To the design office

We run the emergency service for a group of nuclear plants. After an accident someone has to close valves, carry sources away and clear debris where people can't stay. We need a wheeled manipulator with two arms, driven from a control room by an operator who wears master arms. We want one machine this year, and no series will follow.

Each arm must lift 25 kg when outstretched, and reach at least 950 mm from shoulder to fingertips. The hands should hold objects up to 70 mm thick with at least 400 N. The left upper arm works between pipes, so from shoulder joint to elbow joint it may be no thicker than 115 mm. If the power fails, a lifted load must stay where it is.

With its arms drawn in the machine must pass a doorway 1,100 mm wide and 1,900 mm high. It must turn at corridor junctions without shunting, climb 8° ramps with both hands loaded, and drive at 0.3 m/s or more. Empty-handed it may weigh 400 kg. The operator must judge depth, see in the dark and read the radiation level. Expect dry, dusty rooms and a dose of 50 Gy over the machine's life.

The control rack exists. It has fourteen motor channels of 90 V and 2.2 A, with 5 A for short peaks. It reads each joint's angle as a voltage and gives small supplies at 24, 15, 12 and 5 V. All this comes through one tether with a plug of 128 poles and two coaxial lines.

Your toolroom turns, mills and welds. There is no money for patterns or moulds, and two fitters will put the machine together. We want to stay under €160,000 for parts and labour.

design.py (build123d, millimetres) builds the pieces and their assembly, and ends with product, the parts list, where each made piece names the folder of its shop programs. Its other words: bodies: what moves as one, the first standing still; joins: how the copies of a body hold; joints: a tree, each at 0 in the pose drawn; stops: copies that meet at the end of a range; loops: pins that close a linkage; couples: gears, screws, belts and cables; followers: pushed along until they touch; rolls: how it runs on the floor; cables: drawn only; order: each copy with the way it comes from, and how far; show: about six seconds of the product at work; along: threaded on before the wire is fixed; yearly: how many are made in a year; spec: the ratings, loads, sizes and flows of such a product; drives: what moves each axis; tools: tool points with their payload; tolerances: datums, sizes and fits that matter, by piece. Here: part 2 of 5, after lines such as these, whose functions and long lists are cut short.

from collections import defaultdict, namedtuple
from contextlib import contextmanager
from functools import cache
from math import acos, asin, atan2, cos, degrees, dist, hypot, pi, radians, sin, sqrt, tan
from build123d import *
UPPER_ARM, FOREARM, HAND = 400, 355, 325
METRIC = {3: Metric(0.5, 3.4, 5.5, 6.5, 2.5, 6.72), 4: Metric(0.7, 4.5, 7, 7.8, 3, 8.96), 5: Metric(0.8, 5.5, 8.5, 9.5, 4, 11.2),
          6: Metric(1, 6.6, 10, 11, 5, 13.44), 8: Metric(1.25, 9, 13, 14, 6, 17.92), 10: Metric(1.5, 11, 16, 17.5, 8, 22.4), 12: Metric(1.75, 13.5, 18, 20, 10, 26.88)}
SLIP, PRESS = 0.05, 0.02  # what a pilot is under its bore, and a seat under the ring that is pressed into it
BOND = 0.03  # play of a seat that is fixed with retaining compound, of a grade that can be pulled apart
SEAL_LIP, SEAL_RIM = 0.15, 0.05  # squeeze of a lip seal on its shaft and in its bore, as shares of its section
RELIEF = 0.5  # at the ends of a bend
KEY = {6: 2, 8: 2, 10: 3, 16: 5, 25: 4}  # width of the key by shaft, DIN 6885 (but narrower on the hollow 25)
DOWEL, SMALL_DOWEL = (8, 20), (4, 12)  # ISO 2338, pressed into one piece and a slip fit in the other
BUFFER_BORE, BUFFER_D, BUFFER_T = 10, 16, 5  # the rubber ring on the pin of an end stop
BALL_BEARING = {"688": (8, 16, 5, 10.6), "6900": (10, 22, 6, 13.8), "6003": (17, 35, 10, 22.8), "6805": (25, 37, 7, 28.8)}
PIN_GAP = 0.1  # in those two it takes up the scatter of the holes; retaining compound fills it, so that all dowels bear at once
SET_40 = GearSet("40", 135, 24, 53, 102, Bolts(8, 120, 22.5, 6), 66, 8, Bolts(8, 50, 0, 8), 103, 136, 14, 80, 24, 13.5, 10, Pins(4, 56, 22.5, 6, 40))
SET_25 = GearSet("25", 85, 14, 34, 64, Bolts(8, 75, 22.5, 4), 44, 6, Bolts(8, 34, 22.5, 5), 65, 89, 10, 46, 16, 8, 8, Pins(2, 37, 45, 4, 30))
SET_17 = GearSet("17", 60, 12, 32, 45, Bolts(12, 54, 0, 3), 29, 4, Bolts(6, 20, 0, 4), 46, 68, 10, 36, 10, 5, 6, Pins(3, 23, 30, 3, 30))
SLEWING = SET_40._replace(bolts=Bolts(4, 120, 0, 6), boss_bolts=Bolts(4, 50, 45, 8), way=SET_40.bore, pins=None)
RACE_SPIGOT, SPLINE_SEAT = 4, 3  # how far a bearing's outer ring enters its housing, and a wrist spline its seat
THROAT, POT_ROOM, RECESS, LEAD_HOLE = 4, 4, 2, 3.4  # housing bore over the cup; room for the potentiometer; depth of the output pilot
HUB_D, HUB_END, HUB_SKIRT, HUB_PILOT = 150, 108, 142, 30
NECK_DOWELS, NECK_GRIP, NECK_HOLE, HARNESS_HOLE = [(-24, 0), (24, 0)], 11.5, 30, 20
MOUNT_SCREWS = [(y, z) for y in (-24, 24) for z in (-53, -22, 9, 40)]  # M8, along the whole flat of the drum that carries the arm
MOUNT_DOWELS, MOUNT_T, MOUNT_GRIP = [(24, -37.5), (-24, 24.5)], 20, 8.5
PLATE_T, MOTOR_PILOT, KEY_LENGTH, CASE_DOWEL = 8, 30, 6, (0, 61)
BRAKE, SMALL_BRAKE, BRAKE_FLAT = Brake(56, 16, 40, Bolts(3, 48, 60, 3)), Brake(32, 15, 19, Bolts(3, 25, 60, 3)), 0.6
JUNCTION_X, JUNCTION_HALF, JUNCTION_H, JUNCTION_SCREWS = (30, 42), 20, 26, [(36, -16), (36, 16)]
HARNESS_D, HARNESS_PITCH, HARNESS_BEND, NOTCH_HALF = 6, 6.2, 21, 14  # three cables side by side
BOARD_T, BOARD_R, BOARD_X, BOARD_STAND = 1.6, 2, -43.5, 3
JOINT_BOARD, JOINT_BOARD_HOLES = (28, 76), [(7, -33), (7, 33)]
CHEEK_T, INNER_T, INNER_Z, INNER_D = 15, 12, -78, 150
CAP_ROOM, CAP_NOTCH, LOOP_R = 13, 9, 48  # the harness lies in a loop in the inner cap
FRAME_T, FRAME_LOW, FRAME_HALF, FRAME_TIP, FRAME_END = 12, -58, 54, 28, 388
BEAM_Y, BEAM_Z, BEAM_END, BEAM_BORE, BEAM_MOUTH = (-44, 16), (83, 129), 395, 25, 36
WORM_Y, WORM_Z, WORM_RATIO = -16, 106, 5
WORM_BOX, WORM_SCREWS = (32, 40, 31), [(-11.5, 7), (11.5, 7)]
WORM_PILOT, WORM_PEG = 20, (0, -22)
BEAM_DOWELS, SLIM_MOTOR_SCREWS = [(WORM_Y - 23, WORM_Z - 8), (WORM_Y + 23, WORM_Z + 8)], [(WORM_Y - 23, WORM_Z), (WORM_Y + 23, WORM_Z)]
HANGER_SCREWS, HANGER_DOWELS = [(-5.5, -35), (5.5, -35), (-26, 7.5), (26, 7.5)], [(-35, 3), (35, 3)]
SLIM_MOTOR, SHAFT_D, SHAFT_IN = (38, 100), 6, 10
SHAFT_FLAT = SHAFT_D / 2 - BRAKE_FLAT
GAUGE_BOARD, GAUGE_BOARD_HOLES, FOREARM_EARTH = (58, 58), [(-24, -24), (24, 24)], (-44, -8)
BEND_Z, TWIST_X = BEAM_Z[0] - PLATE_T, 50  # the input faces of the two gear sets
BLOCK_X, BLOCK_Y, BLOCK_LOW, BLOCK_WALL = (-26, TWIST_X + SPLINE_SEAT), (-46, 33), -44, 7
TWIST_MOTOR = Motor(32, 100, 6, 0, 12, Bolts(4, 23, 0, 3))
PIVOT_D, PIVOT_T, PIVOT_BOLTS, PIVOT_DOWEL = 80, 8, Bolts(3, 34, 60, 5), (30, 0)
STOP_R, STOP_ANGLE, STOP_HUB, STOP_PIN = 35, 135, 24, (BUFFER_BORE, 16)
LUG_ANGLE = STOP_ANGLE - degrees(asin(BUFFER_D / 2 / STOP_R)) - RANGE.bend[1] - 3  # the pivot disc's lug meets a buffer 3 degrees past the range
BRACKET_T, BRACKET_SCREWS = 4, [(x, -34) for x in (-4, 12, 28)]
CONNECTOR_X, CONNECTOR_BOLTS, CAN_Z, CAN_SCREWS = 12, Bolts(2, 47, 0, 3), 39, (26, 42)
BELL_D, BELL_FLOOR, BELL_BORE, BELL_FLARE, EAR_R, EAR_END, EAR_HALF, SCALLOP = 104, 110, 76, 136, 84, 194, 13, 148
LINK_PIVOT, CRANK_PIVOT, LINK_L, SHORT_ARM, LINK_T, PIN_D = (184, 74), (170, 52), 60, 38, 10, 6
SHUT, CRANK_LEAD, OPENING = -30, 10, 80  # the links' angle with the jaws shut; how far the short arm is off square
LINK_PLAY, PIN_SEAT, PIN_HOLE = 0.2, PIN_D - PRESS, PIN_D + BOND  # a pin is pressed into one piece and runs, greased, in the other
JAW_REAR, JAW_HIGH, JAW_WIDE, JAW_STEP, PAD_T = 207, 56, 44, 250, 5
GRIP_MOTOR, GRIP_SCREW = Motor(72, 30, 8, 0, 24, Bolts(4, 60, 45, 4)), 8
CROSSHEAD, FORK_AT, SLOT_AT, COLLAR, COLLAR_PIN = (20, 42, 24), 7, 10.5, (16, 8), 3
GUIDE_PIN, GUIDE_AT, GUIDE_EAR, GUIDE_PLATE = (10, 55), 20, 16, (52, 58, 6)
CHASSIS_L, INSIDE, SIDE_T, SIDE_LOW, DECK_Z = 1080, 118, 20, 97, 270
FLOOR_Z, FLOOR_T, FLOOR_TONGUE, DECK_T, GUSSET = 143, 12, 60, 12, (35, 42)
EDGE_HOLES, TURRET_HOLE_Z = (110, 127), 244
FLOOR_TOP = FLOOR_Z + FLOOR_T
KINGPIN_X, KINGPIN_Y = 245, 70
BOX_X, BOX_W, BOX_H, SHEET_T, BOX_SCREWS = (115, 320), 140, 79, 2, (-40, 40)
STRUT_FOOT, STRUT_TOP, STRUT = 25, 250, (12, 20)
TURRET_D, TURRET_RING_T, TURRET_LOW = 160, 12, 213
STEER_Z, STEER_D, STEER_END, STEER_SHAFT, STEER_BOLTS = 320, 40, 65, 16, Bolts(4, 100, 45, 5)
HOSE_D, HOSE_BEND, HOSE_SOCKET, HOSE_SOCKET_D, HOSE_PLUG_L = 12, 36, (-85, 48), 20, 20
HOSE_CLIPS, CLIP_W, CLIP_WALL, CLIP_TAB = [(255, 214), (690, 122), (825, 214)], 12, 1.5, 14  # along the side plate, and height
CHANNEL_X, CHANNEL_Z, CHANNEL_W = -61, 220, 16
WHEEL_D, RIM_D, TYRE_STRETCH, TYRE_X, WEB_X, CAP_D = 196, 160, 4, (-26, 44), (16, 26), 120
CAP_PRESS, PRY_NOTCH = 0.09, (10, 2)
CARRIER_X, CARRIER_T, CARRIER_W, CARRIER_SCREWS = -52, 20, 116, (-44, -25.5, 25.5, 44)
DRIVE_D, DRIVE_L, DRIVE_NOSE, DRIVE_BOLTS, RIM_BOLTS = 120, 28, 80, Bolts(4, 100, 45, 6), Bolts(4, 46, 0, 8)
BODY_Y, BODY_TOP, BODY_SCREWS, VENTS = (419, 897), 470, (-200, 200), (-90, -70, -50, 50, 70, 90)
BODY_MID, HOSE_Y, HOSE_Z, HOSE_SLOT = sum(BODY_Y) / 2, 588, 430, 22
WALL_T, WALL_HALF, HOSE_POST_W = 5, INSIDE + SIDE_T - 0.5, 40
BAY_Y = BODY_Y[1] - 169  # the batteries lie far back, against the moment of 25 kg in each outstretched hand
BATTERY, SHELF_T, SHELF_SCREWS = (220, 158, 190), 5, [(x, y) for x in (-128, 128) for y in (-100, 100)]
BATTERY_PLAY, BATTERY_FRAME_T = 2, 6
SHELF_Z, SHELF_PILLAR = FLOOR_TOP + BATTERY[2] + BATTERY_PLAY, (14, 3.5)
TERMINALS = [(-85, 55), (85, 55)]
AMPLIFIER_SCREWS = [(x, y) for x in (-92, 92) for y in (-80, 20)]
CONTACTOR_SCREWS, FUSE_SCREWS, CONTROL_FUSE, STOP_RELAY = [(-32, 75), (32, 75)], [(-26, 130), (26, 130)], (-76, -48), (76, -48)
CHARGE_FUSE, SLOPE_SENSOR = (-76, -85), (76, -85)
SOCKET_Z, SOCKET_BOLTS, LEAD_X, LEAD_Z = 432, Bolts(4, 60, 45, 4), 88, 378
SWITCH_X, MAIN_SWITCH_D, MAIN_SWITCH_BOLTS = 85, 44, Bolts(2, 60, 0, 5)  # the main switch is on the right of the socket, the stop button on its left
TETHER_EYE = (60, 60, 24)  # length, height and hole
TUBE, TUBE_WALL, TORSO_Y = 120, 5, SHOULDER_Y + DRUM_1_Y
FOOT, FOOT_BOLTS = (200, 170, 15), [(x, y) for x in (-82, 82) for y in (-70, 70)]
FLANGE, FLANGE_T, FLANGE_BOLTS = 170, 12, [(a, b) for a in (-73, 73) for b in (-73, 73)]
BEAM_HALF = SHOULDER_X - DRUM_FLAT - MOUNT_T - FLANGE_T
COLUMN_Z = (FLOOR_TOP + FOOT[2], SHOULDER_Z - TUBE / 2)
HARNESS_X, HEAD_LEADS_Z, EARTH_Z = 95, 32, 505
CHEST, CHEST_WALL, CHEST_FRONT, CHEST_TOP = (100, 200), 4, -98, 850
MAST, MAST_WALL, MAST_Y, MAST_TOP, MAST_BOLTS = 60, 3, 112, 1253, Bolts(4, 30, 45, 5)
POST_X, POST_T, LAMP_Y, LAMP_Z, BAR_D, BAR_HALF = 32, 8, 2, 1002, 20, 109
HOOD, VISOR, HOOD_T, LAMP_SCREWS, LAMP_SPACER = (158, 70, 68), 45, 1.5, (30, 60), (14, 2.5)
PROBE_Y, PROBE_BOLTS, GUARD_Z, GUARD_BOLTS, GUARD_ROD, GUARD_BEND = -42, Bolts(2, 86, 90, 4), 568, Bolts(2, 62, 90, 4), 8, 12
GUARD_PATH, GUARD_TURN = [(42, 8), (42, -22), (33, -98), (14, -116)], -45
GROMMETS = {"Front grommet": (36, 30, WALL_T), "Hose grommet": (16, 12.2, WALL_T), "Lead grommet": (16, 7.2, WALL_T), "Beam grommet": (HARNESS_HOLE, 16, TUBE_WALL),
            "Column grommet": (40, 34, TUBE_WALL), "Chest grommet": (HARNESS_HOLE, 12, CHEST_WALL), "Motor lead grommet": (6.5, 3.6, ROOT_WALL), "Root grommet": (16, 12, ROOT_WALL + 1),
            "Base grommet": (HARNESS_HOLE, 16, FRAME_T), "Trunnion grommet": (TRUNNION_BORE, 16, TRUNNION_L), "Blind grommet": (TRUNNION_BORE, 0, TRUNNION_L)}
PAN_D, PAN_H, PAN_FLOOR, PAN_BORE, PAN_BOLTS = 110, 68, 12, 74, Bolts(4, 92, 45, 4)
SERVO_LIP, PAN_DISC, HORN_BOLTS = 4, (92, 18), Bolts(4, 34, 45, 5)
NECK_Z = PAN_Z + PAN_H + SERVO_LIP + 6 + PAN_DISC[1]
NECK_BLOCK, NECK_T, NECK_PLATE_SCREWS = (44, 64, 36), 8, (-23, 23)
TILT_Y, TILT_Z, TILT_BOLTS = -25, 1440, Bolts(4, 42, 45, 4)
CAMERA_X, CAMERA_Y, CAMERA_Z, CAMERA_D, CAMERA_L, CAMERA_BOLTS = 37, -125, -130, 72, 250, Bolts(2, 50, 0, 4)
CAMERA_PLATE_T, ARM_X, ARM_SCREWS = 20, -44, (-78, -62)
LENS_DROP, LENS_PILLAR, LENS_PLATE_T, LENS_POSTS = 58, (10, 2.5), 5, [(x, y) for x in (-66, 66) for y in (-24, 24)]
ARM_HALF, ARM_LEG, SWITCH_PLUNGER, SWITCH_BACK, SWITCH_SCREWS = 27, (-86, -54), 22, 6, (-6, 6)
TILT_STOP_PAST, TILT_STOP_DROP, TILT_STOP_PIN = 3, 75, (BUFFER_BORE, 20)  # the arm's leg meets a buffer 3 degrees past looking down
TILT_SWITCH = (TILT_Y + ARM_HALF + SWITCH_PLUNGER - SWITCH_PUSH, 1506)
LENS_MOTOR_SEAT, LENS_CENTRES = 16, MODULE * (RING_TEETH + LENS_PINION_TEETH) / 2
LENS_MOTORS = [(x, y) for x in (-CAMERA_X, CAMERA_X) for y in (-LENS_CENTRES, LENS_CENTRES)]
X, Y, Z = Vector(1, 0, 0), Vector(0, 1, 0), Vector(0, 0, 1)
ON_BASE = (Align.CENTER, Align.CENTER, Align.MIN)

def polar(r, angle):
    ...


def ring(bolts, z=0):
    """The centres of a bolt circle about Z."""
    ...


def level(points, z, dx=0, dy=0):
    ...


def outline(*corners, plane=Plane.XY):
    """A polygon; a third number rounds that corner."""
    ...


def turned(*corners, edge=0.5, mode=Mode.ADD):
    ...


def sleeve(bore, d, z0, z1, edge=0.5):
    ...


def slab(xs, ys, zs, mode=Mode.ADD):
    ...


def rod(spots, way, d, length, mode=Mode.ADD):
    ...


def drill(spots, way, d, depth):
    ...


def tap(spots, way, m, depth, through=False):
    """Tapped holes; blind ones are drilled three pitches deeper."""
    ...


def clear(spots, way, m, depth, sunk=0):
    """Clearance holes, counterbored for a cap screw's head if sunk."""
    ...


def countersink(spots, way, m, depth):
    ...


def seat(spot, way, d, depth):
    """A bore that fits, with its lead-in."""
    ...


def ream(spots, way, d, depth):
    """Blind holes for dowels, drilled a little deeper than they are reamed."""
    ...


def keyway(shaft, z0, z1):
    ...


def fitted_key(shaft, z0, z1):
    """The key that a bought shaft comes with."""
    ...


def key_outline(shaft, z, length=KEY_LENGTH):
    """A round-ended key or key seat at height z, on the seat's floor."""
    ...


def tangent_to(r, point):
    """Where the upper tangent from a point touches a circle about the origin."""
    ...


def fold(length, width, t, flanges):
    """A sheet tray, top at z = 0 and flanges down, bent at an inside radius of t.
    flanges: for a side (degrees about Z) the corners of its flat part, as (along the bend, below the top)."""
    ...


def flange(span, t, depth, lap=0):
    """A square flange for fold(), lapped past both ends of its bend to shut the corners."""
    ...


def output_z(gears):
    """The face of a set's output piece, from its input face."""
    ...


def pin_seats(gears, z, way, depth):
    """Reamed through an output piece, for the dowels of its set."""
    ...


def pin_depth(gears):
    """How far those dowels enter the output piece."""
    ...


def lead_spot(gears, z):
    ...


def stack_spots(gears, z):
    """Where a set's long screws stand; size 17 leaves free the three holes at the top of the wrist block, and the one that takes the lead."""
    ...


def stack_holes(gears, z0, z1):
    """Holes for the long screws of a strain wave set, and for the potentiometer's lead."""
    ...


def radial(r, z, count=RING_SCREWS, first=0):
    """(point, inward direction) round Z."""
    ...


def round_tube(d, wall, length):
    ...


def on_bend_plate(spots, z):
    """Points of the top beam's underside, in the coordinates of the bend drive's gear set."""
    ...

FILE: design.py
def make_bend_plate():
    """z as in its gear set, x toward the robot's right. Its spigot enters the housing, and its bore centres the worm gear."""
    g = SET_25
    with BuildPart() as plate:
        turned((WORM_PILOT, -PLATE_T), (g.race_d, -PLATE_T), (g.race_d, -SPLINE_SEAT), (g.d - SLIP, -SPLINE_SEAT), (g.d - SLIP, 0), (WORM_PILOT, 0), edge=0.3)
        clear(stack_spots(g, -PLATE_T), Z, g.bolts.m, PLATE_T, sunk=4.5)
        drill(lead_spot(g, -PLATE_T), Z, LEAD_HOLE, PLATE_T)
        tap(on_bend_plate(HANGER_SCREWS, -PLATE_T), Z, 5, PLATE_T, through=True)
        tap(on_bend_plate(WORM_SCREWS, -PLATE_T), Z, 3, PLATE_T, through=True)
        drill(on_bend_plate(HANGER_DOWELS, -PLATE_T), Z, SMALL_DOWEL[0] - PRESS, PLATE_T)
        drill(on_bend_plate([WORM_PEG], -PLATE_T), Z, SMALL_DOWEL[0] + BOND, PLATE_T)
    return plate.part


def wrist_housing(g, rear):
    with BuildPart() as housing:
        turned((g.d, rear), (g.race_d, rear), (g.race_d, g.length), (g.cup + THROAT, g.length), (g.cup + THROAT, g.width), (g.d, g.width), edge=0.3)
        stack_holes(g, g.width, g.length)
    return housing.part


def make_bend_housing():
    return wrist_housing(SET_25, 0.3 - SPLINE_SEAT)


def make_twist_housing():
    return wrist_housing(SET_17, 0.3 + SPLINE_SEAT)


def along_hand(spots, x):
    """Points of the twist drive's circles, in the wrist's coordinates."""
    return [(x, -b, a) for a, b, _ in spots]


def make_wrist_block():
    top, (rear, front), g = BEND_Z - output_z(SET_25), BLOCK_X, SET_17
    wall = TWIST_X - BLOCK_WALL
    with BuildPart() as block:
        slab(BLOCK_X, BLOCK_Y, (BLOCK_LOW, top))
        seat((0, 0, top), -Z, SET_25.nose, RECESS)
        tap([(b, a, top - RECESS) for a, b, _ in ring(SET_25.boss_bolts)], -Z, SET_25.boss_bolts.m, 10)
        ream([(b, a, top - RECESS) for a, b, _ in ring(SET_25.pins)], -Z, SET_25.pins.d - PRESS, pin_depth(SET_25) + 0.5)
        drill([(rear, 0, 0)], X, TWIST_MOTOR.d + 1, wall - rear)
        # The seats of the circular spline and of the motor are bored in one setting.
        seat((front, 0, 0), -X, g.d, SPLINE_SEAT)
        drill([(TWIST_X, 0, 0)], -X, TWIST_MOTOR.pilot, BLOCK_WALL)
        countersink(along_hand(ring(TWIST_MOTOR.bolts), TWIST_X), -X, TWIST_MOTOR.bolts.m, BLOCK_WALL)
        clear(along_hand(stack_spots(g, 0) + lead_spot(g, 0), rear), X, g.bolts.m, TWIST_X - rear, sunk=wall - rear)
        seat((0, 0, BLOCK_LOW), Z, 16, 3)
        tap(ring(PIVOT_BOLTS, BLOCK_LOW), Z, PIVOT_BOLTS.m, 10)
        ream([(*PIVOT_DOWEL, BLOCK_LOW)], Z, DOWEL[0] - PRESS, 8)
        tap([(x, BLOCK_Y[0], z) for x, z in BRACKET_SCREWS], Y, 4, 10)
    return block.part


def pivot_disc_section():
    journal, _, width, shoulder = BALL_BEARING["6003"]
    low = BLOCK_LOW - PIVOT_T - BUFFER_T
    return [(0, FRAME_LOW - width), (journal - BOND, FRAME_LOW - width), (journal - BOND, FRAME_LOW + 0.5), (shoulder - 2, FRAME_LOW + 0.5), (shoulder - 2, low), (PIVOT_D, low),
            (PIVOT_D, BLOCK_LOW), (16 - SLIP, BLOCK_LOW), (16 - SLIP, BLOCK_LOW + 2.5), (0, BLOCK_LOW + 2.5)]


def make_pivot_disc():
    """The front of its lower rim is left standing, as a lug that meets the buffers."""
    low = BLOCK_LOW - PIVOT_T - BUFFER_T
    with BuildPart() as disc:
        turned(*pivot_disc_section())
        with BuildSketch(Plane.XY.offset(low)) as track:
            Polygon((0, 0), polar(PIVOT_D, LUG_ANGLE), (-PIVOT_D, PIVOT_D), (-PIVOT_D, -PIVOT_D), polar(PIVOT_D, -LUG_ANGLE), align=None)
            Circle(STOP_HUB, mode=Mode.SUBTRACT)
            fillet([v for v in track.vertices() if 0 < v.X < STOP_HUB], 5.5)
        extrude(track.sketch, BUFFER_T, mode=Mode.SUBTRACT)
        clear(ring(PIVOT_BOLTS, low), Z, PIVOT_BOLTS.m, PIVOT_T + BUFFER_T, sunk=5.5)
        drill([(*PIVOT_DOWEL, low)], Z, DOWEL[0] + BOND, PIVOT_T + BUFFER_T)
    return disc.part


def make_wrist_bracket():
    """x along the hand, y toward the top beam."""
    with BuildPart() as bracket:
        extrude(outline((-32, -42, 26), (48, -42, 4), (48, 56, 3), (-32, 56, 3)), BRACKET_T)
        clear(level(BRACKET_SCREWS, 0), Z, 4, BRACKET_T)
        tap(level(ring(CONNECTOR_BOLTS), 0, CONNECTOR_X), Z, CONNECTOR_BOLTS.m, BRACKET_T, through=True)
        countersink([(x, CAN_Z, 0) for x in CAN_SCREWS], Z, 3, BRACKET_T)
        drill([(-24, v, 0) for v in (-18, -4, 10, 24)], Z, 5.5, BRACKET_T)
    return bracket.part


# ======== Gripper

BELL_REAR = TWIST_X + output_z(SET_17)
LINK_END, CRANK_END = ((p[0] + polar(LINK_L, SHUT)[0], p[1] + polar(LINK_L, SHUT)[1]) for p in (LINK_PIVOT, CRANK_PIVOT))
CRANK_PIN = (CRANK_PIVOT[0] + SHORT_ARM * sin(radians(SHUT + CRANK_LEAD)), CRANK_PIVOT[1] - SHORT_ARM * cos(radians(SHUT + CRANK_LEAD)))
OPEN = degrees(asin(sin(radians(SHUT)) + OPENING / 2 / LINK_L))
STROKE = round(SHORT_ARM * (sin(radians(OPEN + CRANK_LEAD)) - sin(radians(SHUT + CRANK_LEAD))), 1)
COLLAR_AT = CRANK_PIN[0] + CROSSHEAD[0] / 2 + STROKE  # where the crosshead stops with the jaws open


def hand_housing_section():
    return [(0, BELL_REAR + RECESS), (SET_17.nose, BELL_REAR + RECESS), (SET_17.nose, BELL_REAR), (BELL_D - 8, BELL_REAR), (BELL_D, BELL_REAR + 4), (BELL_D, BELL_FLARE),
            (2 * EAR_R, EAR_END - 12), (2 * EAR_R, EAR_END), (BELL_BORE, EAR_END), (BELL_BORE, BELL_FLOOR), (0, BELL_FLOOR)]


def make_hand_housing():
    """z along the hand, x across the jaws."""
    x, y = tangent_to(BELL_D / 2, (EAR_R, EAR_HALF))
    with BuildPart() as housing:
        turned(*hand_housing_section())
        with BuildSketch(Plane.XY.offset(BELL_FLARE)) as flanks:
            Circle(EAR_R + 5)
            Circle(BELL_D / 2, mode=Mode.SUBTRACT)
            Polygon((EAR_R, -EAR_HALF), (EAR_R, EAR_HALF), (x, y), (-x, y), (-EAR_R, EAR_HALF), (-EAR_R, -EAR_HALF), (-x, -y), (x, -y), align=None, mode=Mode.SUBTRACT)
        extrude(flanks.sketch, EAR_END - BELL_FLARE, mode=Mode.SUBTRACT)
        mouth = [(72, EAR_END + 5), (48, EAR_END - 15), (20, SCALLOP, 14)]
        extrude(outline(*mouth, *[(-c[0], *c[1:]) for c in mouth[::-1]], plane=Plane.XZ), BELL_D, both=True, mode=Mode.SUBTRACT)
        slab((-BELL_D, BELL_D), (-(LINK_T + LINK_PLAY) / 2, (LINK_T + LINK_PLAY) / 2), (SCALLOP + 8, EAR_END), Mode.SUBTRACT)
        pivots = [(side * v, u) for u, v in (LINK_PIVOT, CRANK_PIVOT) for side in (-1, 1)]
        for side in (-1, 1):
            drill([(v, side * EAR_HALF, u) for v, u in pivots], Y * side, 9, BELL_D)
            for v, u in pivots:
                seat((v, side * EAR_HALF, u), Y * -side, PIN_SEAT, EAR_HALF)
        tap(ring(SET_17.boss_bolts, BELL_FLOOR), -Z, SET_17.boss_bolts.m, BELL_FLOOR - BELL_REAR - RECESS, through=True)
        pin_seats(SET_17, BELL_FLOOR, -Z, BELL_FLOOR - BELL_REAR - RECESS)
        tap(ring(GRIP_MOTOR.bolts, BELL_FLOOR), -Z, GRIP_MOTOR.bolts.m, BELL_FLOOR - BELL_REAR, through=True)
    return housing.part


def lever_outline(*arms):
    """Arms (angle, length, width, eye) from an eye at the origin."""
    with BuildSketch() as sketch:
        Circle(7.5)
        for angle, length, width, eye in arms:
            with Locations(polar(length / 2, angle)):
                Rectangle(length, width, rotation=angle)
            with Locations(polar(length, angle)):
                Circle(eye / 2)
        fillet([v for v in sketch.vertices() if any(v in edge.vertices() for edge in sketch.edges().filter_by(GeomType.LINE))], 3.5)
    return sketch.sketch


def make_guide_link():
    with BuildPart() as link:
        extrude(lever_outline((0, LINK_L, 11, 15)), LINK_T / 2, both=True)
        drill([(x, 0, LINK_T / 2) for x in (0, LINK_L)], -Z, PIN_HOLE, LINK_T)
    return link.part


def make_bell_crank():
    with BuildPart() as crank:
        extrude(lever_outline((0, LINK_L, 10, 15), (CRANK_LEAD - 90, SHORT_ARM, 10, 13)), LINK_T / 2, both=True)
        drill([(x, 0, LINK_T / 2) for x in (0, LINK_L)], -Z, PIN_HOLE, LINK_T)
        seat((*polar(SHORT_ARM, CRANK_LEAD - 90), LINK_T / 2), -Z, PIN_SEAT, LINK_T)
    return crank.part


def make_jaw():
    """Shut; x along the hand, y across the jaws."""
    half, slot = JAW_WIDE / 2, (LINK_T + LINK_PLAY) / 2
    with BuildPart() as jaw:
        extrude(outline((JAW_REAR, PAD_T), (HAND, PAD_T), (HAND, PAD_T + 5), (266, JAW_HIGH), (231, JAW_HIGH, 8), (211, 30, 8), (JAW_REAR, PAD_T + 7)), half, both=True)
        for side in (-1, 1):
            extrude(outline((JAW_REAR, side * EAR_HALF), (JAW_STEP, side * EAR_HALF, 8), (JAW_STEP + half - EAR_HALF, side * half), (JAW_REAR, side * half), plane=Plane.XZ),
                    JAW_HIGH, both=True, mode=Mode.SUBTRACT)
        with BuildSketch(Plane.XZ.offset(-PAD_T - 7)), Locations((JAW_REAR, 0)):
            SlotOverall(2 * (JAW_STEP - JAW_REAR), 2 * slot)
        extrude(amount=-JAW_HIGH, mode=Mode.SUBTRACT)
        for spot in level((LINK_END, CRANK_END), EAR_HALF):
            seat(spot, -Z, PIN_SEAT, 2 * EAR_HALF)
        # Lightening holes
        drill([(273, 28, half)], -Z, 14, JAW_WIDE)
        drill([(267, 44, half), (268, 13, half), (290, 23, half), (304, 14, half)], -Z, 6.5, JAW_WIDE)
    return jaw.part


def make_jaw_pad():
    with BuildPart() as pad:
        extrude(outline((JAW_REAR, -EAR_HALF), (JAW_STEP, -EAR_HALF), (JAW_STEP + 9, -JAW_WIDE / 2), (HAND, -JAW_WIDE / 2), (HAND, JAW_WIDE / 2), (JAW_STEP + 9, JAW_WIDE / 2),
                        (JAW_STEP, EAR_HALF), (JAW_REAR, EAR_HALF)), PAD_T)
    return pad.part


def make_crosshead():
    """x along the screw, y across the jaws."""
    long, wide, thick = CROSSHEAD
    with BuildPart() as nut:
        with BuildSketch(Plane.YZ) as cross:
            Rectangle(wide, thick)
            SlotOverall(2 * GUIDE_AT + GUIDE_EAR, GUIDE_EAR, rotation=90)
            fillet([v for v in cross.vertices() if abs(v.X) < wide / 4 and abs(abs(v.Y) - thick / 2) < 0.01], 3.5)
        extrude(amount=long / 2, both=True)
        for side in (-1, 1):
            slab((-long, long), (side * FORK_AT, side * wide), (-LINK_T / 2 - LINK_PLAY, LINK_T / 2 + LINK_PLAY), Mode.SUBTRACT)
            slab((-(PIN_D + SLIP) / 2, (PIN_D + SLIP) / 2), (side * SLOT_AT, side * wide), (-thick, thick), Mode.SUBTRACT)
            seat((-long / 2, 0, side * GUIDE_AT), X, GUIDE_PIN[0] + SLIP, long)
        tap([(-long / 2, 0, 0)], X, GRIP_SCREW, long, through=True)
    return nut.part


def guide_spots(z):
    return [(0, y, z) for y in (-GUIDE_AT, GUIDE_AT)]


def make_guide_plate():
    """It is centred on the grip motor's spigot, under the motor's screws, and carries the crosshead's pins."""
    wide, long, t = GUIDE_PLATE
    with BuildPart() as plate:
        with BuildSketch():
            RectangleRounded(wide, long, 6)
        extrude(amount=t)
        seat((0, 0, 0), Z, GRIP_MOTOR.pilot, t)
        clear(ring(GRIP_MOTOR.bolts), Z, GRIP_MOTOR.bolts.m, t)
        for spot in guide_spots(t):
            seat(spot, -Z, GUIDE_PIN[0] - PRESS, t)
    return plate.part


# ======== Chassis

def make_side_plate():
    """x along the chassis, y up."""
    with BuildPart() as plate:
        extrude(outline((0, SIDE_LOW), (CHASSIS_L, SIDE_LOW), (CHASSIS_L, DECK_Z), (0, DECK_Z)), SIDE_T)
        tap([(BODY_MID + y, DECK_Z - 14, 0) for y in BODY_SCREWS], Z, 5, SIDE_T, through=True)
        tap([(BAY_Y + y, DECK_Z, SIDE_T / 2) for _, y in SHELF_SCREWS[:2]], -Y, 6, 14)
        drill([(x, 215, 0) for x in (215, CHASSIS_L - 215)], Z, 26, SIDE_T)
        tap([(x, y - CLIP_TAB, 0) for x, y in HOSE_CLIPS], Z, 5, SIDE_T, through=True)
        tap([(0, y, SIDE_T / 2) for y in EDGE_HOLES], X, 6, 12)  # spare, for a bumper
    return plate.part


def make_floor_plate():
    with BuildPart() as plate:
        extrude(outline((-INSIDE, -FLOOR_TONGUE, 3), (INSIDE, -FLOOR_TONGUE, 3), (INSIDE, CHASSIS_L), (-INSIDE, CHASSIS_L)), FLOOR_T)
        tap(level(FOOT_BOLTS, FLOOR_T, dy=TORSO_Y), -Z, 10, FLOOR_T, through=True)
    return plate.part


def make_gusset():
    with BuildPart() as gusset:
        extrude(outline((0, 0), (0, -GUSSET[1]), (3, -GUSSET[1]), (GUSSET[0], -3), (GUSSET[0], 0)), SIDE_T)
    return gusset.part


def make_strut():
    """x out from the middle, y up."""
    step = STRUT[0] * sqrt(2)
    with BuildPart() as strut:
        extrude(outline((STRUT_FOOT, FLOOR_TOP), (STRUT_FOOT + step, FLOOR_TOP), (INSIDE, STRUT_TOP - step), (INSIDE, STRUT_TOP)), STRUT[1])
    return strut.part


def make_deck():
    """About the kingpin, x outward. Two of the four lie the other way up, so that the hose's socket is toward the middle of the chassis."""
    half, inner, outer = BOX_W / 2 - SHEET_T - 1, INSIDE - KINGPIN_X, BOX_X[1] - SHEET_T - KINGPIN_X
    with BuildPart() as deck:
        extrude(outline((inner, -half), (outer, -half, 3), (outer, half, 3), (inner, half)), DECK_T)
        drill([(0, 0, 0)], Z, 72, DECK_T)
        drill([(*HOSE_SOCKET, 0)], Z, HOSE_SOCKET_D + 0.5, DECK_T)
        clear(ring(SLEWING.bolts), Z, SLEWING.bolts.m, DECK_T)
        tap(ring(STEER_BOLTS, DECK_T), -Z, STEER_BOLTS.m, DECK_T, through=True)
        tap([(outer, y, DECK_T / 2) for y in BOX_SCREWS], -X, 4, 8)
    return deck.part


def make_steering_box():
    length, t = BOX_X[1] - BOX_X[0], SHEET_T
    top = DECK_Z + 1 + BOX_H
    with BuildPart() as box:
        fold(length, BOX_W, t, {0: flange(BOX_W, t, BOX_H, t - RELIEF), 180: flange(BOX_W, t, BOX_H, t - RELIEF), 90: flange(length, t, BOX_H, 2 * t), 270: flange(length, t, BOX_H, 2 * t)})
        clear([(length / 2, y, DECK_Z + DECK_T / 2 - top) for y in BOX_SCREWS], -X, 4, t)
        with BuildSketch(Plane.YZ.offset(-length / 2)), Locations((0, -BOX_H)):
            SlotOverall(2 * (STEER_Z - DECK_Z) + STEER_D, STEER_D + 2, rotation=90)
        extrude(amount=t, mode=Mode.SUBTRACT)
    return box.part


def setting_holes(z, depth):
    """Those of ring and drum are in line when the wheel runs straight."""
    for spot, way in radial(TURRET_D / 2, z, 2, 90):
        drill([spot], way, 6, depth)


def make_turret_ring():
    with BuildPart() as turret:
        sleeve(SLEWING.cup + THROAT, TURRET_D, 0, TURRET_RING_T, edge=0.8)
        clear(ring(SLEWING.bolts), Z, SLEWING.bolts.m, TURRET_RING_T)
        setting_holes(TURRET_RING_T / 2, 6)
    return turret.part


TURRET_FLOOR = DECK_Z - TURRET_RING_T - SLEWING.race_w - POT_ROOM


def turret_drum_section():
    nose, rim, floor = SLEWING.nose, DECK_Z - TURRET_RING_T - 1, TURRET_FLOOR
    return [(0, TURRET_LOW), (TURRET_D, TURRET_LOW), (TURRET_D, rim), (HUB_SKIRT, rim), (HUB_SKIRT, floor), (nose, floor), (nose, floor - RECESS), (0, floor - RECESS)]


def make_turret_drum():
    g, floor = SLEWING, TURRET_FLOOR
    with BuildPart() as drum:
        turned(*turret_drum_section(), edge=0.8)
        tap(ring(g.boss_bolts, floor - RECESS), -Z, g.boss_bolts.m, 15)
        countersink([(CARRIER_X + CARRIER_T / 2, y, floor) for y in CARRIER_SCREWS], -Z, 8, floor - TURRET_LOW)
        with BuildSketch(Plane.XY.offset(CHANNEL_Z)), Locations((CHANNEL_X / 2, 0)):
            SlotCenterToCenter(-CHANNEL_X, CHANNEL_W)
        extrude(amount=floor - CHANNEL_Z, mode=Mode.SUBTRACT)
        drill([(CHANNEL_X, 0, TURRET_LOW)], Z, CHANNEL_W - 2, CHANNEL_Z - TURRET_LOW)
        setting_holes(TURRET_HOLE_Z, 6)
    return drum.part


def make_kingpin():
    g, top = SLEWING, TURRET_RING_T + DECK_T
    with BuildPart() as pin:
        turned((STEER_SHAFT, -4), (g.bore - SLIP, -4), (g.bore - SLIP, 0), (g.boss, 0), (g.boss, g.boss_t), (30, g.boss_t), (30, top), (STEER_SHAFT, top))
        clear(ring(g.boss_bolts), Z, g.boss_bolts.m, g.boss_t)
        keyway(STEER_SHAFT, -4, top)
    return pin.part


def make_wheel_carrier():
    """About the axle, y up."""
    top = TURRET_LOW - WHEEL_D / 2
    with BuildPart() as carrier:
        with BuildSketch():
            Circle(DRIVE_D / 2 + 2)
            Rectangle(CARRIER_W, top, align=(Align.CENTER, Align.MIN))
        extrude(amount=CARRIER_T)
        drill([(0, 0, 0)], Z, DRIVE_NOSE + 0.5, CARRIER_T)
        tap(ring(DRIVE_BOLTS), Z, DRIVE_BOLTS.m, CARRIER_T, through=True)
        tap([(x, top, CARRIER_T / 2) for x in CARRIER_SCREWS], -Y, 8, 16)
    return carrier.part


def make_rim():
    inner, outer = TYRE_X[0] + 4, TYRE_X[1]
    with BuildPart() as rim:
        turned((RIM_D - 14, inner), (RIM_D, inner), (RIM_D, outer), (RIM_D + 6, outer), (RIM_D + 6, outer + 4), (RIM_D - 8, outer + 4), (RIM_D - 18, outer - 4), (CAP_D, outer - 4),
               (CAP_D, WEB_X[1]), (HUB_PILOT, WEB_X[1]), (HUB_PILOT, WEB_X[0]), (RIM_D - 14, WEB_X[0]), edge=1)
        clear(ring(RIM_BOLTS, WEB_X[0]), Z, RIM_BOLTS.m, WEB_X[1] - WEB_X[0])
    return rim.part


def hub_cap_section():
    return [(0, 0), (CAP_D - 6, 0), (CAP_D - 6, -5), (CAP_D + CAP_PRESS, -5), (CAP_D + CAP_PRESS, 0), (CAP_D + 4, 0), (CAP_D + 4, 3), (CAP_D - 4, 7), (CAP_D - 12, 7), (CAP_D - 18, 3), (0, 3)]


def make_hub_cap():
    wide, high = PRY_NOTCH
    with BuildPart() as cap:
        turned(*hub_cap_section())
        # Two notches under the flange take a screwdriver that levers the cap off
        with BuildSketch(Plane.XY.offset(high)), Locations((-CAP_D / 2 - wide / 2, 0), (CAP_D / 2 + wide / 2, 0)):
            SlotOverall(2 * wide + 4, wide)
        extrude(amount=-high - 5, mode=Mode.SUBTRACT)
    return cap.part


def body_cover_size():
    return 2 * (INSIDE + SIDE_T + SHEET_T), BODY_Y[1] - BODY_Y[0] + 4 * SHEET_T


def make_body_cover():
    """It carries no lead: with four screws out it lifts off, and its slots pass over the hoses."""
    (wide, long), t, high = body_cover_size(), SHEET_T, BODY_TOP - DECK_Z
    with BuildPart() as cover:
        fold(wide, long, t, {side: flange(long, t, high + 24) for side in (0, 180)})
        for side in (-1, 1):
            clear([(side * wide / 2, y, -high - 14) for y in BODY_SCREWS], X * -side, 5, t)
        with BuildSketch(Plane.YZ), Locations((HOSE_Y - BODY_MID, HOSE_Z - BODY_TOP - high)):
            SlotOverall(2 * high + HOSE_SLOT, HOSE_SLOT, rotation=90)
        extrude(amount=wide, both=True, mode=Mode.SUBTRACT)
    return cover.part


def wall_outline():
    """x across the robot, y up; it stands on the side plates and reaches down between them."""
    top, low = BODY_TOP - SHEET_T - 0.5, DECK_Z - 40
    half = [(INSIDE - 0.5, low), (INSIDE - 0.5, DECK_Z), (WALL_HALF, DECK_Z), (WALL_HALF, top, 3)]
    return outline(*half, *[(-c[0], *c[1:]) for c in half[::-1]])


def make_front_wall():
    with BuildPart() as wall:
        extrude(wall_outline(), WALL_T)
        drill([(0, SOCKET_Z, 0)], Z, GROMMETS["Column grommet"][0], WALL_T)
        drill([(x, LEAD_Z, 0) for x in (-LEAD_X, LEAD_X)], Z, GROMMETS["Front grommet"][0], WALL_T)
        drill([(x, BODY_TOP - 16, 0) for x in VENTS], Z, 8, WALL_T)  # for warm air and battery gas
    return wall.part


def make_rear_wall():
    with BuildPart() as wall:
        extrude(wall_outline(), WALL_T)
        drill([(0, SOCKET_Z, 0)], Z, 40, WALL_T)
        clear(level(ring(SOCKET_BOLTS), 0, 0, SOCKET_Z), Z, SOCKET_BOLTS.m, WALL_T)
        drill([(SWITCH_X, SOCKET_Z, 0)], Z, 22.5, WALL_T)
        drill([(-SWITCH_X, SOCKET_Z, 0)], Z, MAIN_SWITCH_D + 1, WALL_T)
        tap(level(ring(MAIN_SWITCH_BOLTS), 0, -SWITCH_X, SOCKET_Z), Z, MAIN_SWITCH_BOLTS.m, WALL_T, through=True)
        drill([(x, LEAD_Z, 0) for x in (-LEAD_X, LEAD_X)], Z, GROMMETS["Lead grommet"][0], WALL_T)
    return wall.part


def make_hose_post():
    half, high = HOSE_POST_W / 2, HOSE_Z - DECK_Z
    with BuildPart() as post:
        extrude(outline((-half, 0), (half, 0), (half, high + half, 5), (-half, high + half, 5)), WALL_T)
        drill([(0, high, 0)], Z, GROMMETS["Hose grommet"][0], WALL_T)
    return post.part


def make_tether_eye():
    """The tether's stocking grip is shackled to it, so that no pull reaches the socket."""
    long, high, hole = TETHER_EYE
    with BuildPart() as eye:
        extrude(outline((-long, 0), (0, 0), (0, high, 25), (-long, high, 25)), FLOOR_T)
        drill([(-long / 2, high / 2, 0)], Z, hole, FLOOR_T)
    return eye.part


def terminal_spots(z):
    return [(x, side * (BATTERY[1] / 2 + 1 + y), z) for x, y in TERMINALS for side in (-1, 1)]


def make_shelf():
    with BuildPart() as shelf:
        with BuildSketch():
            RectangleRounded(2 * (INSIDE + SIDE_T) - 2, 2 * BATTERY[1] + 4, 5)
            with Locations(*[(side * WALL_HALF, HOSE_Y - BAY_Y - HOSE_POST_W / 2) for side in (-1, 1)]):  # round the hose posts
                Rectangle(2 * WALL_T + 4, 2 * HOSE_POST_W + 4, mode=Mode.SUBTRACT)
        extrude(amount=SHELF_T)
        clear(level(SHELF_SCREWS, 0), Z, 6, SHELF_T)
        drill(terminal_spots(0), Z, 36, SHELF_T)
        tap(level(AMPLIFIER_SCREWS + CONTACTOR_SCREWS + FUSE_SCREWS, SHELF_T), -Z, 4, SHELF_T, through=True)
        tap([p for at in (CONTROL_FUSE, STOP_RELAY, CHARGE_FUSE, SLOPE_SENSOR) for p in level(FUSE_SCREWS, SHELF_T, *at)], -Z, 4, SHELF_T, through=True)
    return shelf.part


def make_battery_frame():
    wide, long = BATTERY[0] + 2 * BATTERY_PLAY, 2 * (BATTERY[1] + 1 + BATTERY_PLAY)
    with BuildPart() as frame:
        with BuildSketch():
            RectangleRounded(2 * INSIDE - 2, long + 24, 3)
            Rectangle(wide, long, mode=Mode.SUBTRACT)
        extrude(amount=BATTERY_FRAME_T)
    return frame.part


def make_shelf_pillar():
    return round_tube(*SHELF_PILLAR, SHELF_Z - DECK_Z)

# ======== Torso

def box_tube(w, h, wall, length):
    """Hollow section to EN 10219, along Z."""
    with BuildSketch() as section:
        RectangleRounded(w, h, 2 * wall)
        RectangleRounded(w - 2 * wall, h - 2 * wall, wall, mode=Mode.SUBTRACT)
    extrude(section.sketch, length)


def make_column_foot():
    with BuildPart() as foot:
        with BuildSketch():
            RectangleRounded(*FOOT[:2], 8)
        extrude(amount=FOOT[2])
        clear(level(FOOT_BOLTS, 0), Z, 10, FOOT[2])
    return foot.part


def make_column():
    with BuildPart() as column:
        box_tube(TUBE, TUBE, TUBE_WALL, COLUMN_Z[1] - COLUMN_Z[0])
        drill([(0, TUBE / 2, SOCKET_Z - COLUMN_Z[0])], -Y, 40, TUBE_WALL)
        tap([(0, TUBE / 2, EARTH_Z - COLUMN_Z[0])], -Y, 5, TUBE_WALL, through=True)
        drill([(0, -TUBE / 2, CHEST_TOP - 130 - COLUMN_Z[0])], Y, 25, TUBE_WALL)
    return column.part


def beam_outlets():
    return [(0, TUBE / 2, BEAM_HALF + x) for x in (-HARNESS_X, HARNESS_X)] + [(HEAD_LEADS_Z, TUBE / 2, BEAM_HALF)]


def make_crossbeam():
    """z across the robot from its right end, x up, y ahead."""
    with BuildPart() as beam:
        box_tube(TUBE, TUBE, TUBE_WALL, 2 * BEAM_HALF)
        drill([(-TUBE / 2, 0, BEAM_HALF)], X, 50, TUBE_WALL)
        drill(beam_outlets(), -Y, HARNESS_HOLE, TUBE_WALL)
    return beam.part


def make_beam_flange():
    with BuildPart() as plate:
        with BuildSketch():
            RectangleRounded(FLANGE, FLANGE, 10)
            Circle(35, mode=Mode.SUBTRACT)
        extrude(amount=FLANGE_T)
        clear(level(FLANGE_BOLTS, 0), Z, 8, FLANGE_T)
    return plate.part


def make_shoulder_plate():
    with BuildPart() as plate:
        with BuildSketch():
            RectangleRounded(FLANGE, FLANGE, 10)
        extrude(amount=MOUNT_T)
        drill([(0, 0, 0)], Z, HARNESS_HOLE, MOUNT_T)
        drill(level(MOUNT_DOWELS, 0), Z, DOWEL[0] + BOND, MOUNT_T)
        clear(level(MOUNT_SCREWS, MOUNT_T), -Z, 8, MOUNT_T, sunk=MOUNT_T - MOUNT_GRIP)
        tap(level(FLANGE_BOLTS, MOUNT_T), -Z, 8, MOUNT_T, through=True)
    return plate.part


def make_chest():
    """z to the rear from its front, y down."""
    with BuildPart() as chest:
        box_tube(*CHEST, CHEST_WALL, TORSO_Y - TUBE / 2 - CHEST_FRONT)
        tap([(a, CHEST[1] / 2, PROBE_Y - CHEST_FRONT + b) for a, b, _ in ring(PROBE_BOLTS)], -Y, PROBE_BOLTS.m, CHEST_WALL, through=True)
        drill([(0, CHEST[1] / 2, PROBE_Y - CHEST_FRONT)], -Y, 14, CHEST_WALL)
        drill([(0, -CHEST[1] / 2, 40)], Y, 20, CHEST_WALL)
    return chest.part


def make_chest_plate():
    with BuildPart() as plate:
        with BuildSketch():
            RectangleRounded(*CHEST, 2 * CHEST_WALL)
        extrude(amount=CHEST_WALL)
    return plate.part


def make_mast():
    with BuildPart() as mast:
        box_tube(MAST, MAST, MAST_WALL, MAST_TOP - CHEST_TOP)
    return mast.part


def make_mast_top():
    with BuildPart() as top:
        with BuildSketch():
            RectangleRounded(MAST + 10, MAST + 10, 3)
        extrude(amount=FLANGE_T)
        tap(ring(MAST_BOLTS, FLANGE_T), -Z, MAST_BOLTS.m, FLANGE_T, through=True)
        drill([(0, 0, 0)], Z, 14, FLANGE_T)
    return top.part


def make_lamp_post():
    """x to the rear from the lamp bar, y up from the chest."""
    front, high = CHEST_FRONT - LAMP_Y + 8, LAMP_Z - CHEST_TOP
    with BuildPart() as post:
        extrude(outline((front, 0), (18, 0), (18, high + 18, 12), (-18, high + 18, 12), (-18, 80, 4), (-28, 80, 4), (front, 26, 4)), POST_T)
        drill([(0, high, 0)], Z, BAR_D + 0.4, POST_T)
    return post.part


def make_lamp_bar():
    with BuildPart() as bar:
        Cylinder(BAR_D / 2, 2 * BAR_HALF)
        for side in (-1, 1):
            tap([(0, 0, side * BAR_HALF)], Z * -side, 8, 16)
    return bar.part


def make_lamp_hood():
    """x the way it shines; the visor lies ahead of the box."""
    (long, wide, high), t = HOOD, HOOD_T
    half = (long + VISOR) / 2 - 2 * t - RELIEF
    pivot, mouth = -VISOR / 2, half - VISOR
    cheek = [(-half, 2 * t), (half, 2 * t), (half, 10), (mouth, 20), (mouth, high), (-half, high)]
    with BuildPart() as hood:
        fold(long + VISOR, wide, t, {270: cheek, 90: [(-s, h) for s, h in cheek], 180: flange(wide, t, high)})
        drill([(pivot, wide / 2, -high / 2)], -Y, 9, wide)
        clear([(pivot + x, wide / 2, -high / 2 - 12) for x in LAMP_SCREWS], -Y, 4, wide)
    return hood.part


def make_lamp_spacer():
    return round_tube(*LAMP_SPACER, HOOD[1] - 2 * HOOD_T)


def make_guard_ring():
    with BuildPart() as guard:
        Cylinder(GUARD_PATH[0][0] + 10, 8, align=ON_BASE)
        drill([(0, 0, 0)], Z, 48, 8)
        drill([(x, 0, 0) for x in (-GUARD_PATH[0][0], GUARD_PATH[0][0])], Z, GUARD_ROD + 0.4, 8)
        clear(ring(GUARD_BOLTS), Z, GUARD_BOLTS.m, 8)
    return guard.part


def make_guard_bow():
    with BuildPart() as bow:
        with BuildLine(Plane.XZ) as path:
            FilletPolyline(*GUARD_PATH, *[(-x, z) for x, z in GUARD_PATH[::-1]], radius=GUARD_BEND)
        with BuildSketch(Plane.XY.offset(GUARD_PATH[0][1])), Locations((GUARD_PATH[0][0], 0)):
            Circle(GUARD_ROD / 2)
        sweep(path=path.wire())
    return bow.part


# ======== Head

def make_pan_housing():
    with BuildPart() as housing:
        turned((14, 0), (PAN_D - 16, 0), (PAN_D, 8), (PAN_D, PAN_H), (PAN_BORE, PAN_H), (PAN_BORE, PAN_FLOOR), (14, PAN_FLOOR))
        clear(ring(MAST_BOLTS, PAN_FLOOR), -Z, MAST_BOLTS.m, PAN_FLOOR, sunk=6)
        tap(ring(PAN_BOLTS, PAN_H), -Z, PAN_BOLTS.m, 10)
        drill([(0, PAN_D / 2, 30)], -Y, 8.5, 20)
    return housing.part


def make_pan_disc():
    with BuildPart() as disc:
        sleeve(0, PAN_DISC[0], 0, PAN_DISC[1], edge=1)
        clear(ring(HORN_BOLTS), Z, HORN_BOLTS.m, PAN_DISC[1])
    return disc.part


def make_neck_block():
    wide, long, high = NECK_BLOCK
    with BuildPart() as block:
        Box(wide, long, high, align=ON_BASE)
        clear(ring(HORN_BOLTS), Z, HORN_BOLTS.m, high)
        for side in (-1, 1):
            tap([(side * wide / 2, y, high / 2) for y in NECK_PLATE_SCREWS], X * -side, 5, 12)
    return block.part


def neck_plate_outline(lug=(), chin=()):
    """x to the rear from the pan axis, y up from the pan disc."""
    x, y = TILT_Y - MAST_Y, TILT_Z - NECK_Z
    return outline((32, 0), (32, 100, 4), (-40, 100, 10), *lug, (x + 20, y + 38, 10), (x - 36, y + 38, 20), *(chin or [(x - 36, y - 38, 20)]), (x + 20, y - 38, 10), (-56, 0))


def tilt_stop():
    """The centre of the buffer, in the neck plates' coordinates."""
    x, y, _ = Vector(ARM_LEG[1] + BUFFER_D / 2, -TILT_STOP_DROP).rotate(Axis.Z, TILT_STOP_PAST)
    return x + TILT_Y - MAST_Y, y + TILT_Z - NECK_Z


def make_neck_plate():
    with BuildPart() as plate:
        extrude(neck_plate_outline(), NECK_T)
        clear([(y, NECK_BLOCK[2] / 2, 0) for y in NECK_PLATE_SCREWS], Z, 5, NECK_T)
        clear(level(ring(TILT_BOLTS), 0, TILT_Y - MAST_Y, TILT_Z - NECK_Z), Z, TILT_BOLTS.m, NECK_T)
    return plate.part


def make_neck_collar_plate():
    x, y = TILT_SWITCH[0] + SWITCH_BACK - MAST_Y, TILT_SWITCH[1] - NECK_Z
    u, v = tilt_stop()
    with BuildPart() as plate:
        extrude(neck_plate_outline([(x + 12, 106, 6), (x + 12, y + 13, 4), (x - 12, y + 13, 4), (x - 12, 112, 6)], [(u - 13, v - 12, 10), (u + 12, v - 12, 10)]), NECK_T)
        drill([(u, v, 0)], Z, TILT_STOP_PIN[0] - PRESS, NECK_T)
        tap([(x, y + v, 0) for v in SWITCH_SCREWS], Z, 3, NECK_T, through=True)
        clear([(y, NECK_BLOCK[2] / 2, 0) for y in NECK_PLATE_SCREWS], Z, 5, NECK_T)
        drill([(TILT_Y - MAST_Y, TILT_Z - NECK_Z, 0)], Z, 56.5, NECK_T)
    return plate.part


def make_tilt_arm():
    """About the tilt axis: x to the rear, y up."""
    with BuildPart() as arm:
        extrude(outline((ARM_HALF, ARM_HALF, 26), (ARM_LEG[0], ARM_HALF, 5), (ARM_LEG[0], CAMERA_Z), (ARM_LEG[1], CAMERA_Z), (ARM_LEG[1], -ARM_HALF, 20),
                        (ARM_HALF, -ARM_HALF, 26)), NECK_T)
        clear(ring(HORN_BOLTS), Z, HORN_BOLTS.m, NECK_T)
        tap([(x, CAMERA_Z, NECK_T / 2) for x in ARM_SCREWS], Y, 5, 13)
    return arm.part


def camera_spots(z):
    return [(x, 0, z) for x in (-CAMERA_X, CAMERA_X)]


def make_camera_plate():
    with BuildPart() as plate:
        extrude(outline((-74, -32), (-60, -46), (60, -46), (74, -32), (74, 54), (56, 72), (-56, 72), (-74, 54)), CAMERA_PLATE_T)
        drill(camera_spots(0), Z, 36, CAMERA_PLATE_T)
        clear([p for x, _, _ in camera_spots(0) for p in level(ring(CAMERA_BOLTS), 0, x)], Z, CAMERA_BOLTS.m, CAMERA_PLATE_T, sunk=5)
        clear([(ARM_X + NECK_T / 2, y - CAMERA_Y, 0) for y in ARM_SCREWS], Z, 5, CAMERA_PLATE_T, sunk=6)
        tap(level(LENS_POSTS, 0), Z, 4, 10)
    return plate.part


def make_lens_plate():
    with BuildPart() as plate:
        with BuildSketch():
            RectangleRounded(148, 104, 30)
        extrude(amount=LENS_PLATE_T)
        drill(camera_spots(0), Z, 52, LENS_PLATE_T)
        clear(level(LENS_POSTS, 0), Z, 4, LENS_PLATE_T)
        drill(level(LENS_MOTORS, 0), Z, LENS_MOTOR_SEAT, LENS_PLATE_T)
    return plate.part


def make_lens_pillar():
    return round_tube(*LENS_PILLAR, LENS_DROP)


# ======== Boards

def bare_board(size, holes):
    with BuildPart() as board:
        with BuildSketch():
            RectangleRounded(*size, BOARD_R)
        extrude(amount=BOARD_T)
        drill(level(holes, 0), Z, 3.2, BOARD_T)
    return board.part


def make_joint_board():
    return bare_board(JOINT_BOARD, JOINT_BOARD_HOLES)


def make_gauge_board():
    return bare_board(GAUGE_BOARD, GAUGE_BOARD_HOLES)


# ======== Bought parts

def make_screw(standard, m, length):
    size = METRIC[m]
    tip = [(0, -length), (m - 1.2 * min(size.pitch, 1), -length), (m, 0.6 * min(size.pitch, 1) - length)]
    head, top = {"ISO4762": ([(m, 0), (size.head, 0), (size.head, 0.9 * m), (size.head - 0.2 * m, m)], m),
                 "ISO7380": ([(m, 0), (1.9 * m, 0), (1.9 * m, 0.08 * m), (1.5 * m, 0.38 * m), (0.8 * m, 0.55 * m)], 0.55 * m),
                 "ISO10642": ([(m, (m - size.sunk) / 2), (size.sunk, 0)], 0), "ISO4026": ([(m, 0)], 0)}[standard]
    with BuildPart() as screw:
        turned(*tip, *head, (0, top), edge=0)
        with BuildSketch(Plane.XY.offset(top)):
            RegularPolygon(size.key / 2 if standard == "ISO4762" else 0.3 * m, 6, major_radius=False)
        extrude(amount=-0.4 * m, mode=Mode.SUBTRACT)
    return screw.part


def make_round(*corners, edge=0.5):
    with BuildPart() as part:
        turned(*corners, edge=edge)
    return part.part


def make_ring(bore, d, z0, z1, edge=0.3):
    return make_round((bore, z0), (d, z0), (d, z1), (bore, z1), edge=edge)


def make_seal(shaft, bore, z):
    """A lip seal 4 wide, drawn as it is before fitting."""
    return make_ring(shaft - SEAL_LIP * (bore - shaft), bore + SEAL_RIM * (bore - shaft), z, z + 4, 0.6)


def make_key():
    with BuildPart() as key:
        extrude(key_outline(SET_40.shaft, 0), KEY[SET_40.shaft])
    return key.part


def make_dowel(d, length):
    return make_ring(0, d, 0, length, 0.1 * d)


def make_circular_spline(g):
    with BuildPart() as spline:
        sleeve(g.cup + 0.2, g.d - 0.02, 0, g.width, edge=0.8)
        stack_holes(g, 0, g.width)
    return spline.part


def make_flexspline(g):
    inside = g.length - g.boss_t
    with BuildPart() as cup:
        turned((g.cup - 2, 1), (g.cup, 1), (g.cup, g.length - 1.5), (g.boss, g.length - 1.5), (g.boss, g.length), (g.bore, g.length), (g.bore, inside), (g.boss, inside),
               (g.boss, g.length - 2.5), (g.cup - 2, g.length - 2.5), edge=0)
        clear(ring(g.boss_bolts, inside), Z, g.boss_bolts.m, g.boss_t)
        drill(ring(g.pins, inside), Z, g.pins.d + PIN_GAP, g.boss_t)
    return cup.part


def make_wave_generator(g):
    hub = g.shaft + 12
    with BuildPart() as wave:
        turned((g.shaft, 1), (hub, 1), (hub, 3), (g.cup - 2.2, 3), (g.cup - 2.2, g.width - 3), (hub, g.width - 3), (hub, g.width), (g.shaft, g.width))
        keyway(g.shaft, 0, g.width)
    return wave.part


def make_race_outer(g):
    rear, front, spigot = g.length - RACE_SPIGOT, g.length + g.race_w, g.cup + THROAT - 0.02
    ledge = [(g.raceway, g.length), (g.cup + 1, g.length)] if g.raceway < g.cup + 1 else []
    with BuildPart() as race:
        turned((g.cup + 1, rear), (spigot, rear), (spigot, g.length), (g.race_d, g.length), (g.race_d, front), (g.raceway, front), *ledge, edge=0.3)
        tap(stack_spots(g, g.length), Z, g.bolts.m, g.race_w, through=True)
        if g != SLEWING:
            drill(lead_spot(g, g.length), Z, LEAD_HOLE, g.race_w)
    return race.part


def make_race_inner(g):
    """One spigot centres it in the output piece, the other centres the flexspline on it."""
    rear, front, end = g.length - g.boss_t + 0.5, g.length + g.race_w, output_z(g) + RECESS
    spigot = [(g.way, g.length)] if g == SLEWING else [(g.way, rear), (g.bore - 0.02, rear), (g.bore - 0.02, g.length)]
    with BuildPart() as race:
        turned(*spigot, (g.raceway - 0.05, g.length), (g.raceway - 0.05, front), (g.nose - 0.02, front), (g.nose - 0.02, end), (g.way, end), edge=0.4)
        clear(ring(g.boss_bolts, g.length), Z, g.boss_bolts.m, end - g.length)
        if g.pins:
            drill(ring(g.pins, g.length), Z, g.pins.d + PIN_GAP, end - g.length)
        if g == SET_40:
            _, outside, width, _ = BALL_BEARING["688"]
            seat((0, 0, rear), Z, outside + BOND, width)
    return race.part


def make_pot_ring(g, track):
    """Track or wiper of a ring potentiometer."""
    front, outside = g.length + g.race_w, g.race_d - 6
    middle = (g.nose + outside) / 2
    return make_ring(middle + 0.1, outside, front, front + 3, 0) if track else make_ring(g.nose + BOND, middle, front + 0.5, front + 3, 0)


def make_stator(motor, brake=BRAKE, board=False):
    """A motor's case, its mounting face at z = 0; the room inside holds the rotor."""
    bore, room, back, pilot = motor.shaft + 0.1, motor.d - 10, -motor.length, motor.pilot - SLIP
    with BuildPart() as case:
        turned((bore, back), (motor.d, back), (motor.d, 0), (pilot, 0), (pilot, 3), (bore, 3), (bore, -10), (room, -10), (room, -15), (bore, -15), edge=0.6)
        tap(ring(motor.bolts), -Z, motor.bolts.m, 7.5)
        tap(ring(brake.bolts, back), Z, brake.bolts.m, 6)
        if board:
            rod(level(JOINT_BOARD_HOLES, back, BOARD_X), -Z, 7, BOARD_STAND)
            tap(level(JOINT_BOARD_HOLES, back - BOARD_STAND, BOARD_X), Z, 3, 6)
            tap(level(JUNCTION_SCREWS, back), Z, 3, 6)
    return case.part


def make_rotor(motor, key_from, end, brake=BRAKE):
    """The disc rotor; its shaft has a key in front, and a flat for the brake behind."""
    back, disc, fit = 3 - motor.length - brake.length, motor.d - 12, motor.shaft - BOND
    with BuildPart() as rotor:
        turned((motor.bore, back), (fit, back), (fit, -14), (disc, -14), (disc, -11), (fit, -11), (fit, end), (motor.bore, end), edge=0.3)
        fitted_key(motor.shaft, key_from, end - 1)
        slab((motor.shaft / 2 - brake_flat(motor.shaft), fit), (-fit, fit), (back, -motor.length - 1), Mode.SUBTRACT)
    return rotor.part


def brake_flat(shaft):
    return max(BRAKE_FLAT, round(shaft / 20, 1))


def make_junction():
    with BuildPart() as junction:
        slab(JUNCTION_X, (-JUNCTION_HALF, JUNCTION_HALF), (-JUNCTION_H, 0))
        clear(level(JUNCTION_SCREWS, 0), -Z, 3, JUNCTION_H)
    return junction.part


def make_grommet(hole, bore, wall, over=3):
    """Its groove is squeezed into the hole; the wall lies from z = 0 up. The lip that goes through is wider than the hole by over."""
    groove, lip, inner = 1.025 * hole, hole + 3, hole + over
    return make_round((bore, -1.5), (lip - 2, -1.5), (lip, 0), (groove, 0), (groove, wall), (inner, wall), (inner - 2, wall + 1.5), (bore, wall + 1.5), edge=0)


def make_notch_grommet():
    """It fills the notch of the elbow's inner cap, and grips the two cables at the end of their loop."""
    with BuildPart() as grommet:
        slab((INNER_D / 2 - 9, INNER_D / 2 - 1), (-CAP_NOTCH, CAP_NOTCH), (-CAP_ROOM, 0))
        with BuildSketch(Plane.YZ), Locations((0, -CAP_ROOM / 2)):
            SlotOverall(2 * HARNESS_D, HARNESS_D)
        extrude(amount=INNER_D, mode=Mode.SUBTRACT)
    return grommet.part


def make_brake_coil(brake, shaft):
    bore, room = shaft + 2, brake.disc + 0.2
    with BuildPart() as coil:
        turned((bore, -brake.length), (brake.d, -brake.length), (brake.d, 0), (bore, 0), (bore, -3), (room, -3), (room, -7), (bore, -7))
        clear(ring(brake.bolts), -Z, brake.bolts.m, brake.length)
    return coil.part


def make_brake_disc(brake, shaft):
    """It floats along the flat of its shaft, so that both its faces are gripped."""
    with BuildPart() as disc:
        with BuildSketch(Plane.XY.offset(-6.9)):
            Circle(brake.disc / 2)
            Circle(shaft / 2 + 0.01, mode=Mode.SUBTRACT)
            with Locations((shaft / 2 - brake_flat(shaft) + 0.02, 0)):
                Rectangle(2, shaft, align=(Align.MIN, Align.CENTER))
        extrude(amount=3.8)
    return disc.part


def make_slim_motor():
    d, length = SLIM_MOTOR
    with BuildPart() as case:
        turned((0, -length), (d - 4, -length), (d - 2, 2 - length), (d - 2, 14 - length), (d, 14 - length), (d, -4), (0, -4))
        with BuildSketch(Plane.XY.offset(-4)):
            RectangleRounded(55, 42, 5)
        extrude(amount=4)
        sleeve(0, MOTOR_PILOT - SLIP, 0, 3)
        drill([(0, 0, 3)], -Z, 24.1, 73)
        clear(level(SLIM_MOTOR_SCREWS, 0, -WORM_Y, -WORM_Z), -Z, 4, 4)
    return case.part


def make_socket_shaft(d, length):
    """A rotor or worm that takes the flatted drive shaft in its end at z = 0."""
    with BuildPart() as shaft:
        rod([(0, 0, 0)], -Z, d, length)
        with BuildSketch():
            Circle(SHAFT_D / 2 + 0.02)
            with Locations((SHAFT_FLAT + 0.02, 0)):
                Rectangle(SHAFT_D, 2 * SHAFT_D, align=(Align.MIN, Align.CENTER), mode=Mode.SUBTRACT)
        extrude(amount=-SHAFT_IN - 0.2, mode=Mode.SUBTRACT)
    return shaft.part


def make_worm_case():
    """In the top beam's coordinates."""
    long, wide, high = WORM_BOX
    with BuildPart() as case:
        slab((-long / 2, long / 2), (12 - wide, 12), (BEAM_Z[0], BEAM_Z[0] + high))
        rod([(0, 0, BEAM_Z[0])], -Z, WORM_PILOT - BOND, 4)
        rod([(*WORM_PEG, BEAM_Z[0])], -Z, SMALL_DOWEL[0], 3)
        drill([(-long / 2, WORM_Y, WORM_Z)], X, 12.1, long - 3)
        drill([(0, 0, BEAM_Z[0] - 4)], Z, SET_25.shaft + 0.1, high + 1)
        drill([(0, 0, WORM_Z - 4)], Z, 19.9, 8)
        clear(level(WORM_SCREWS, BEAM_Z[0]), Z, 3, high)
    return case.part


def make_worm_wheel():
    """In the coordinates of the bend drive's gear set."""
    g, mid = SET_25, BEND_Z - WORM_Z
    with BuildPart() as wheel:
        turned((0, mid - 3.8), (19.7, mid - 3.8), (19.7, mid + 3.8), (g.shaft - BOND, mid + 3.8), (g.shaft - BOND, g.width), (0, g.width), edge=0.3)
        fitted_key(g.shaft, 2, g.width - 1)
    return wheel.part


def make_grip_motor():
    motor, pilot = GRIP_MOTOR, GRIP_MOTOR.pilot - SLIP
    with BuildPart() as case:
        turned((0, 0), (motor.d, 0), (motor.d, motor.length), (pilot, motor.length), (pilot, motor.length + 3), (20.1, motor.length + 3), (20.1, 6), (0, 6))
        clear(ring(motor.bolts), Z, motor.bolts.m, motor.length)
    return case.part
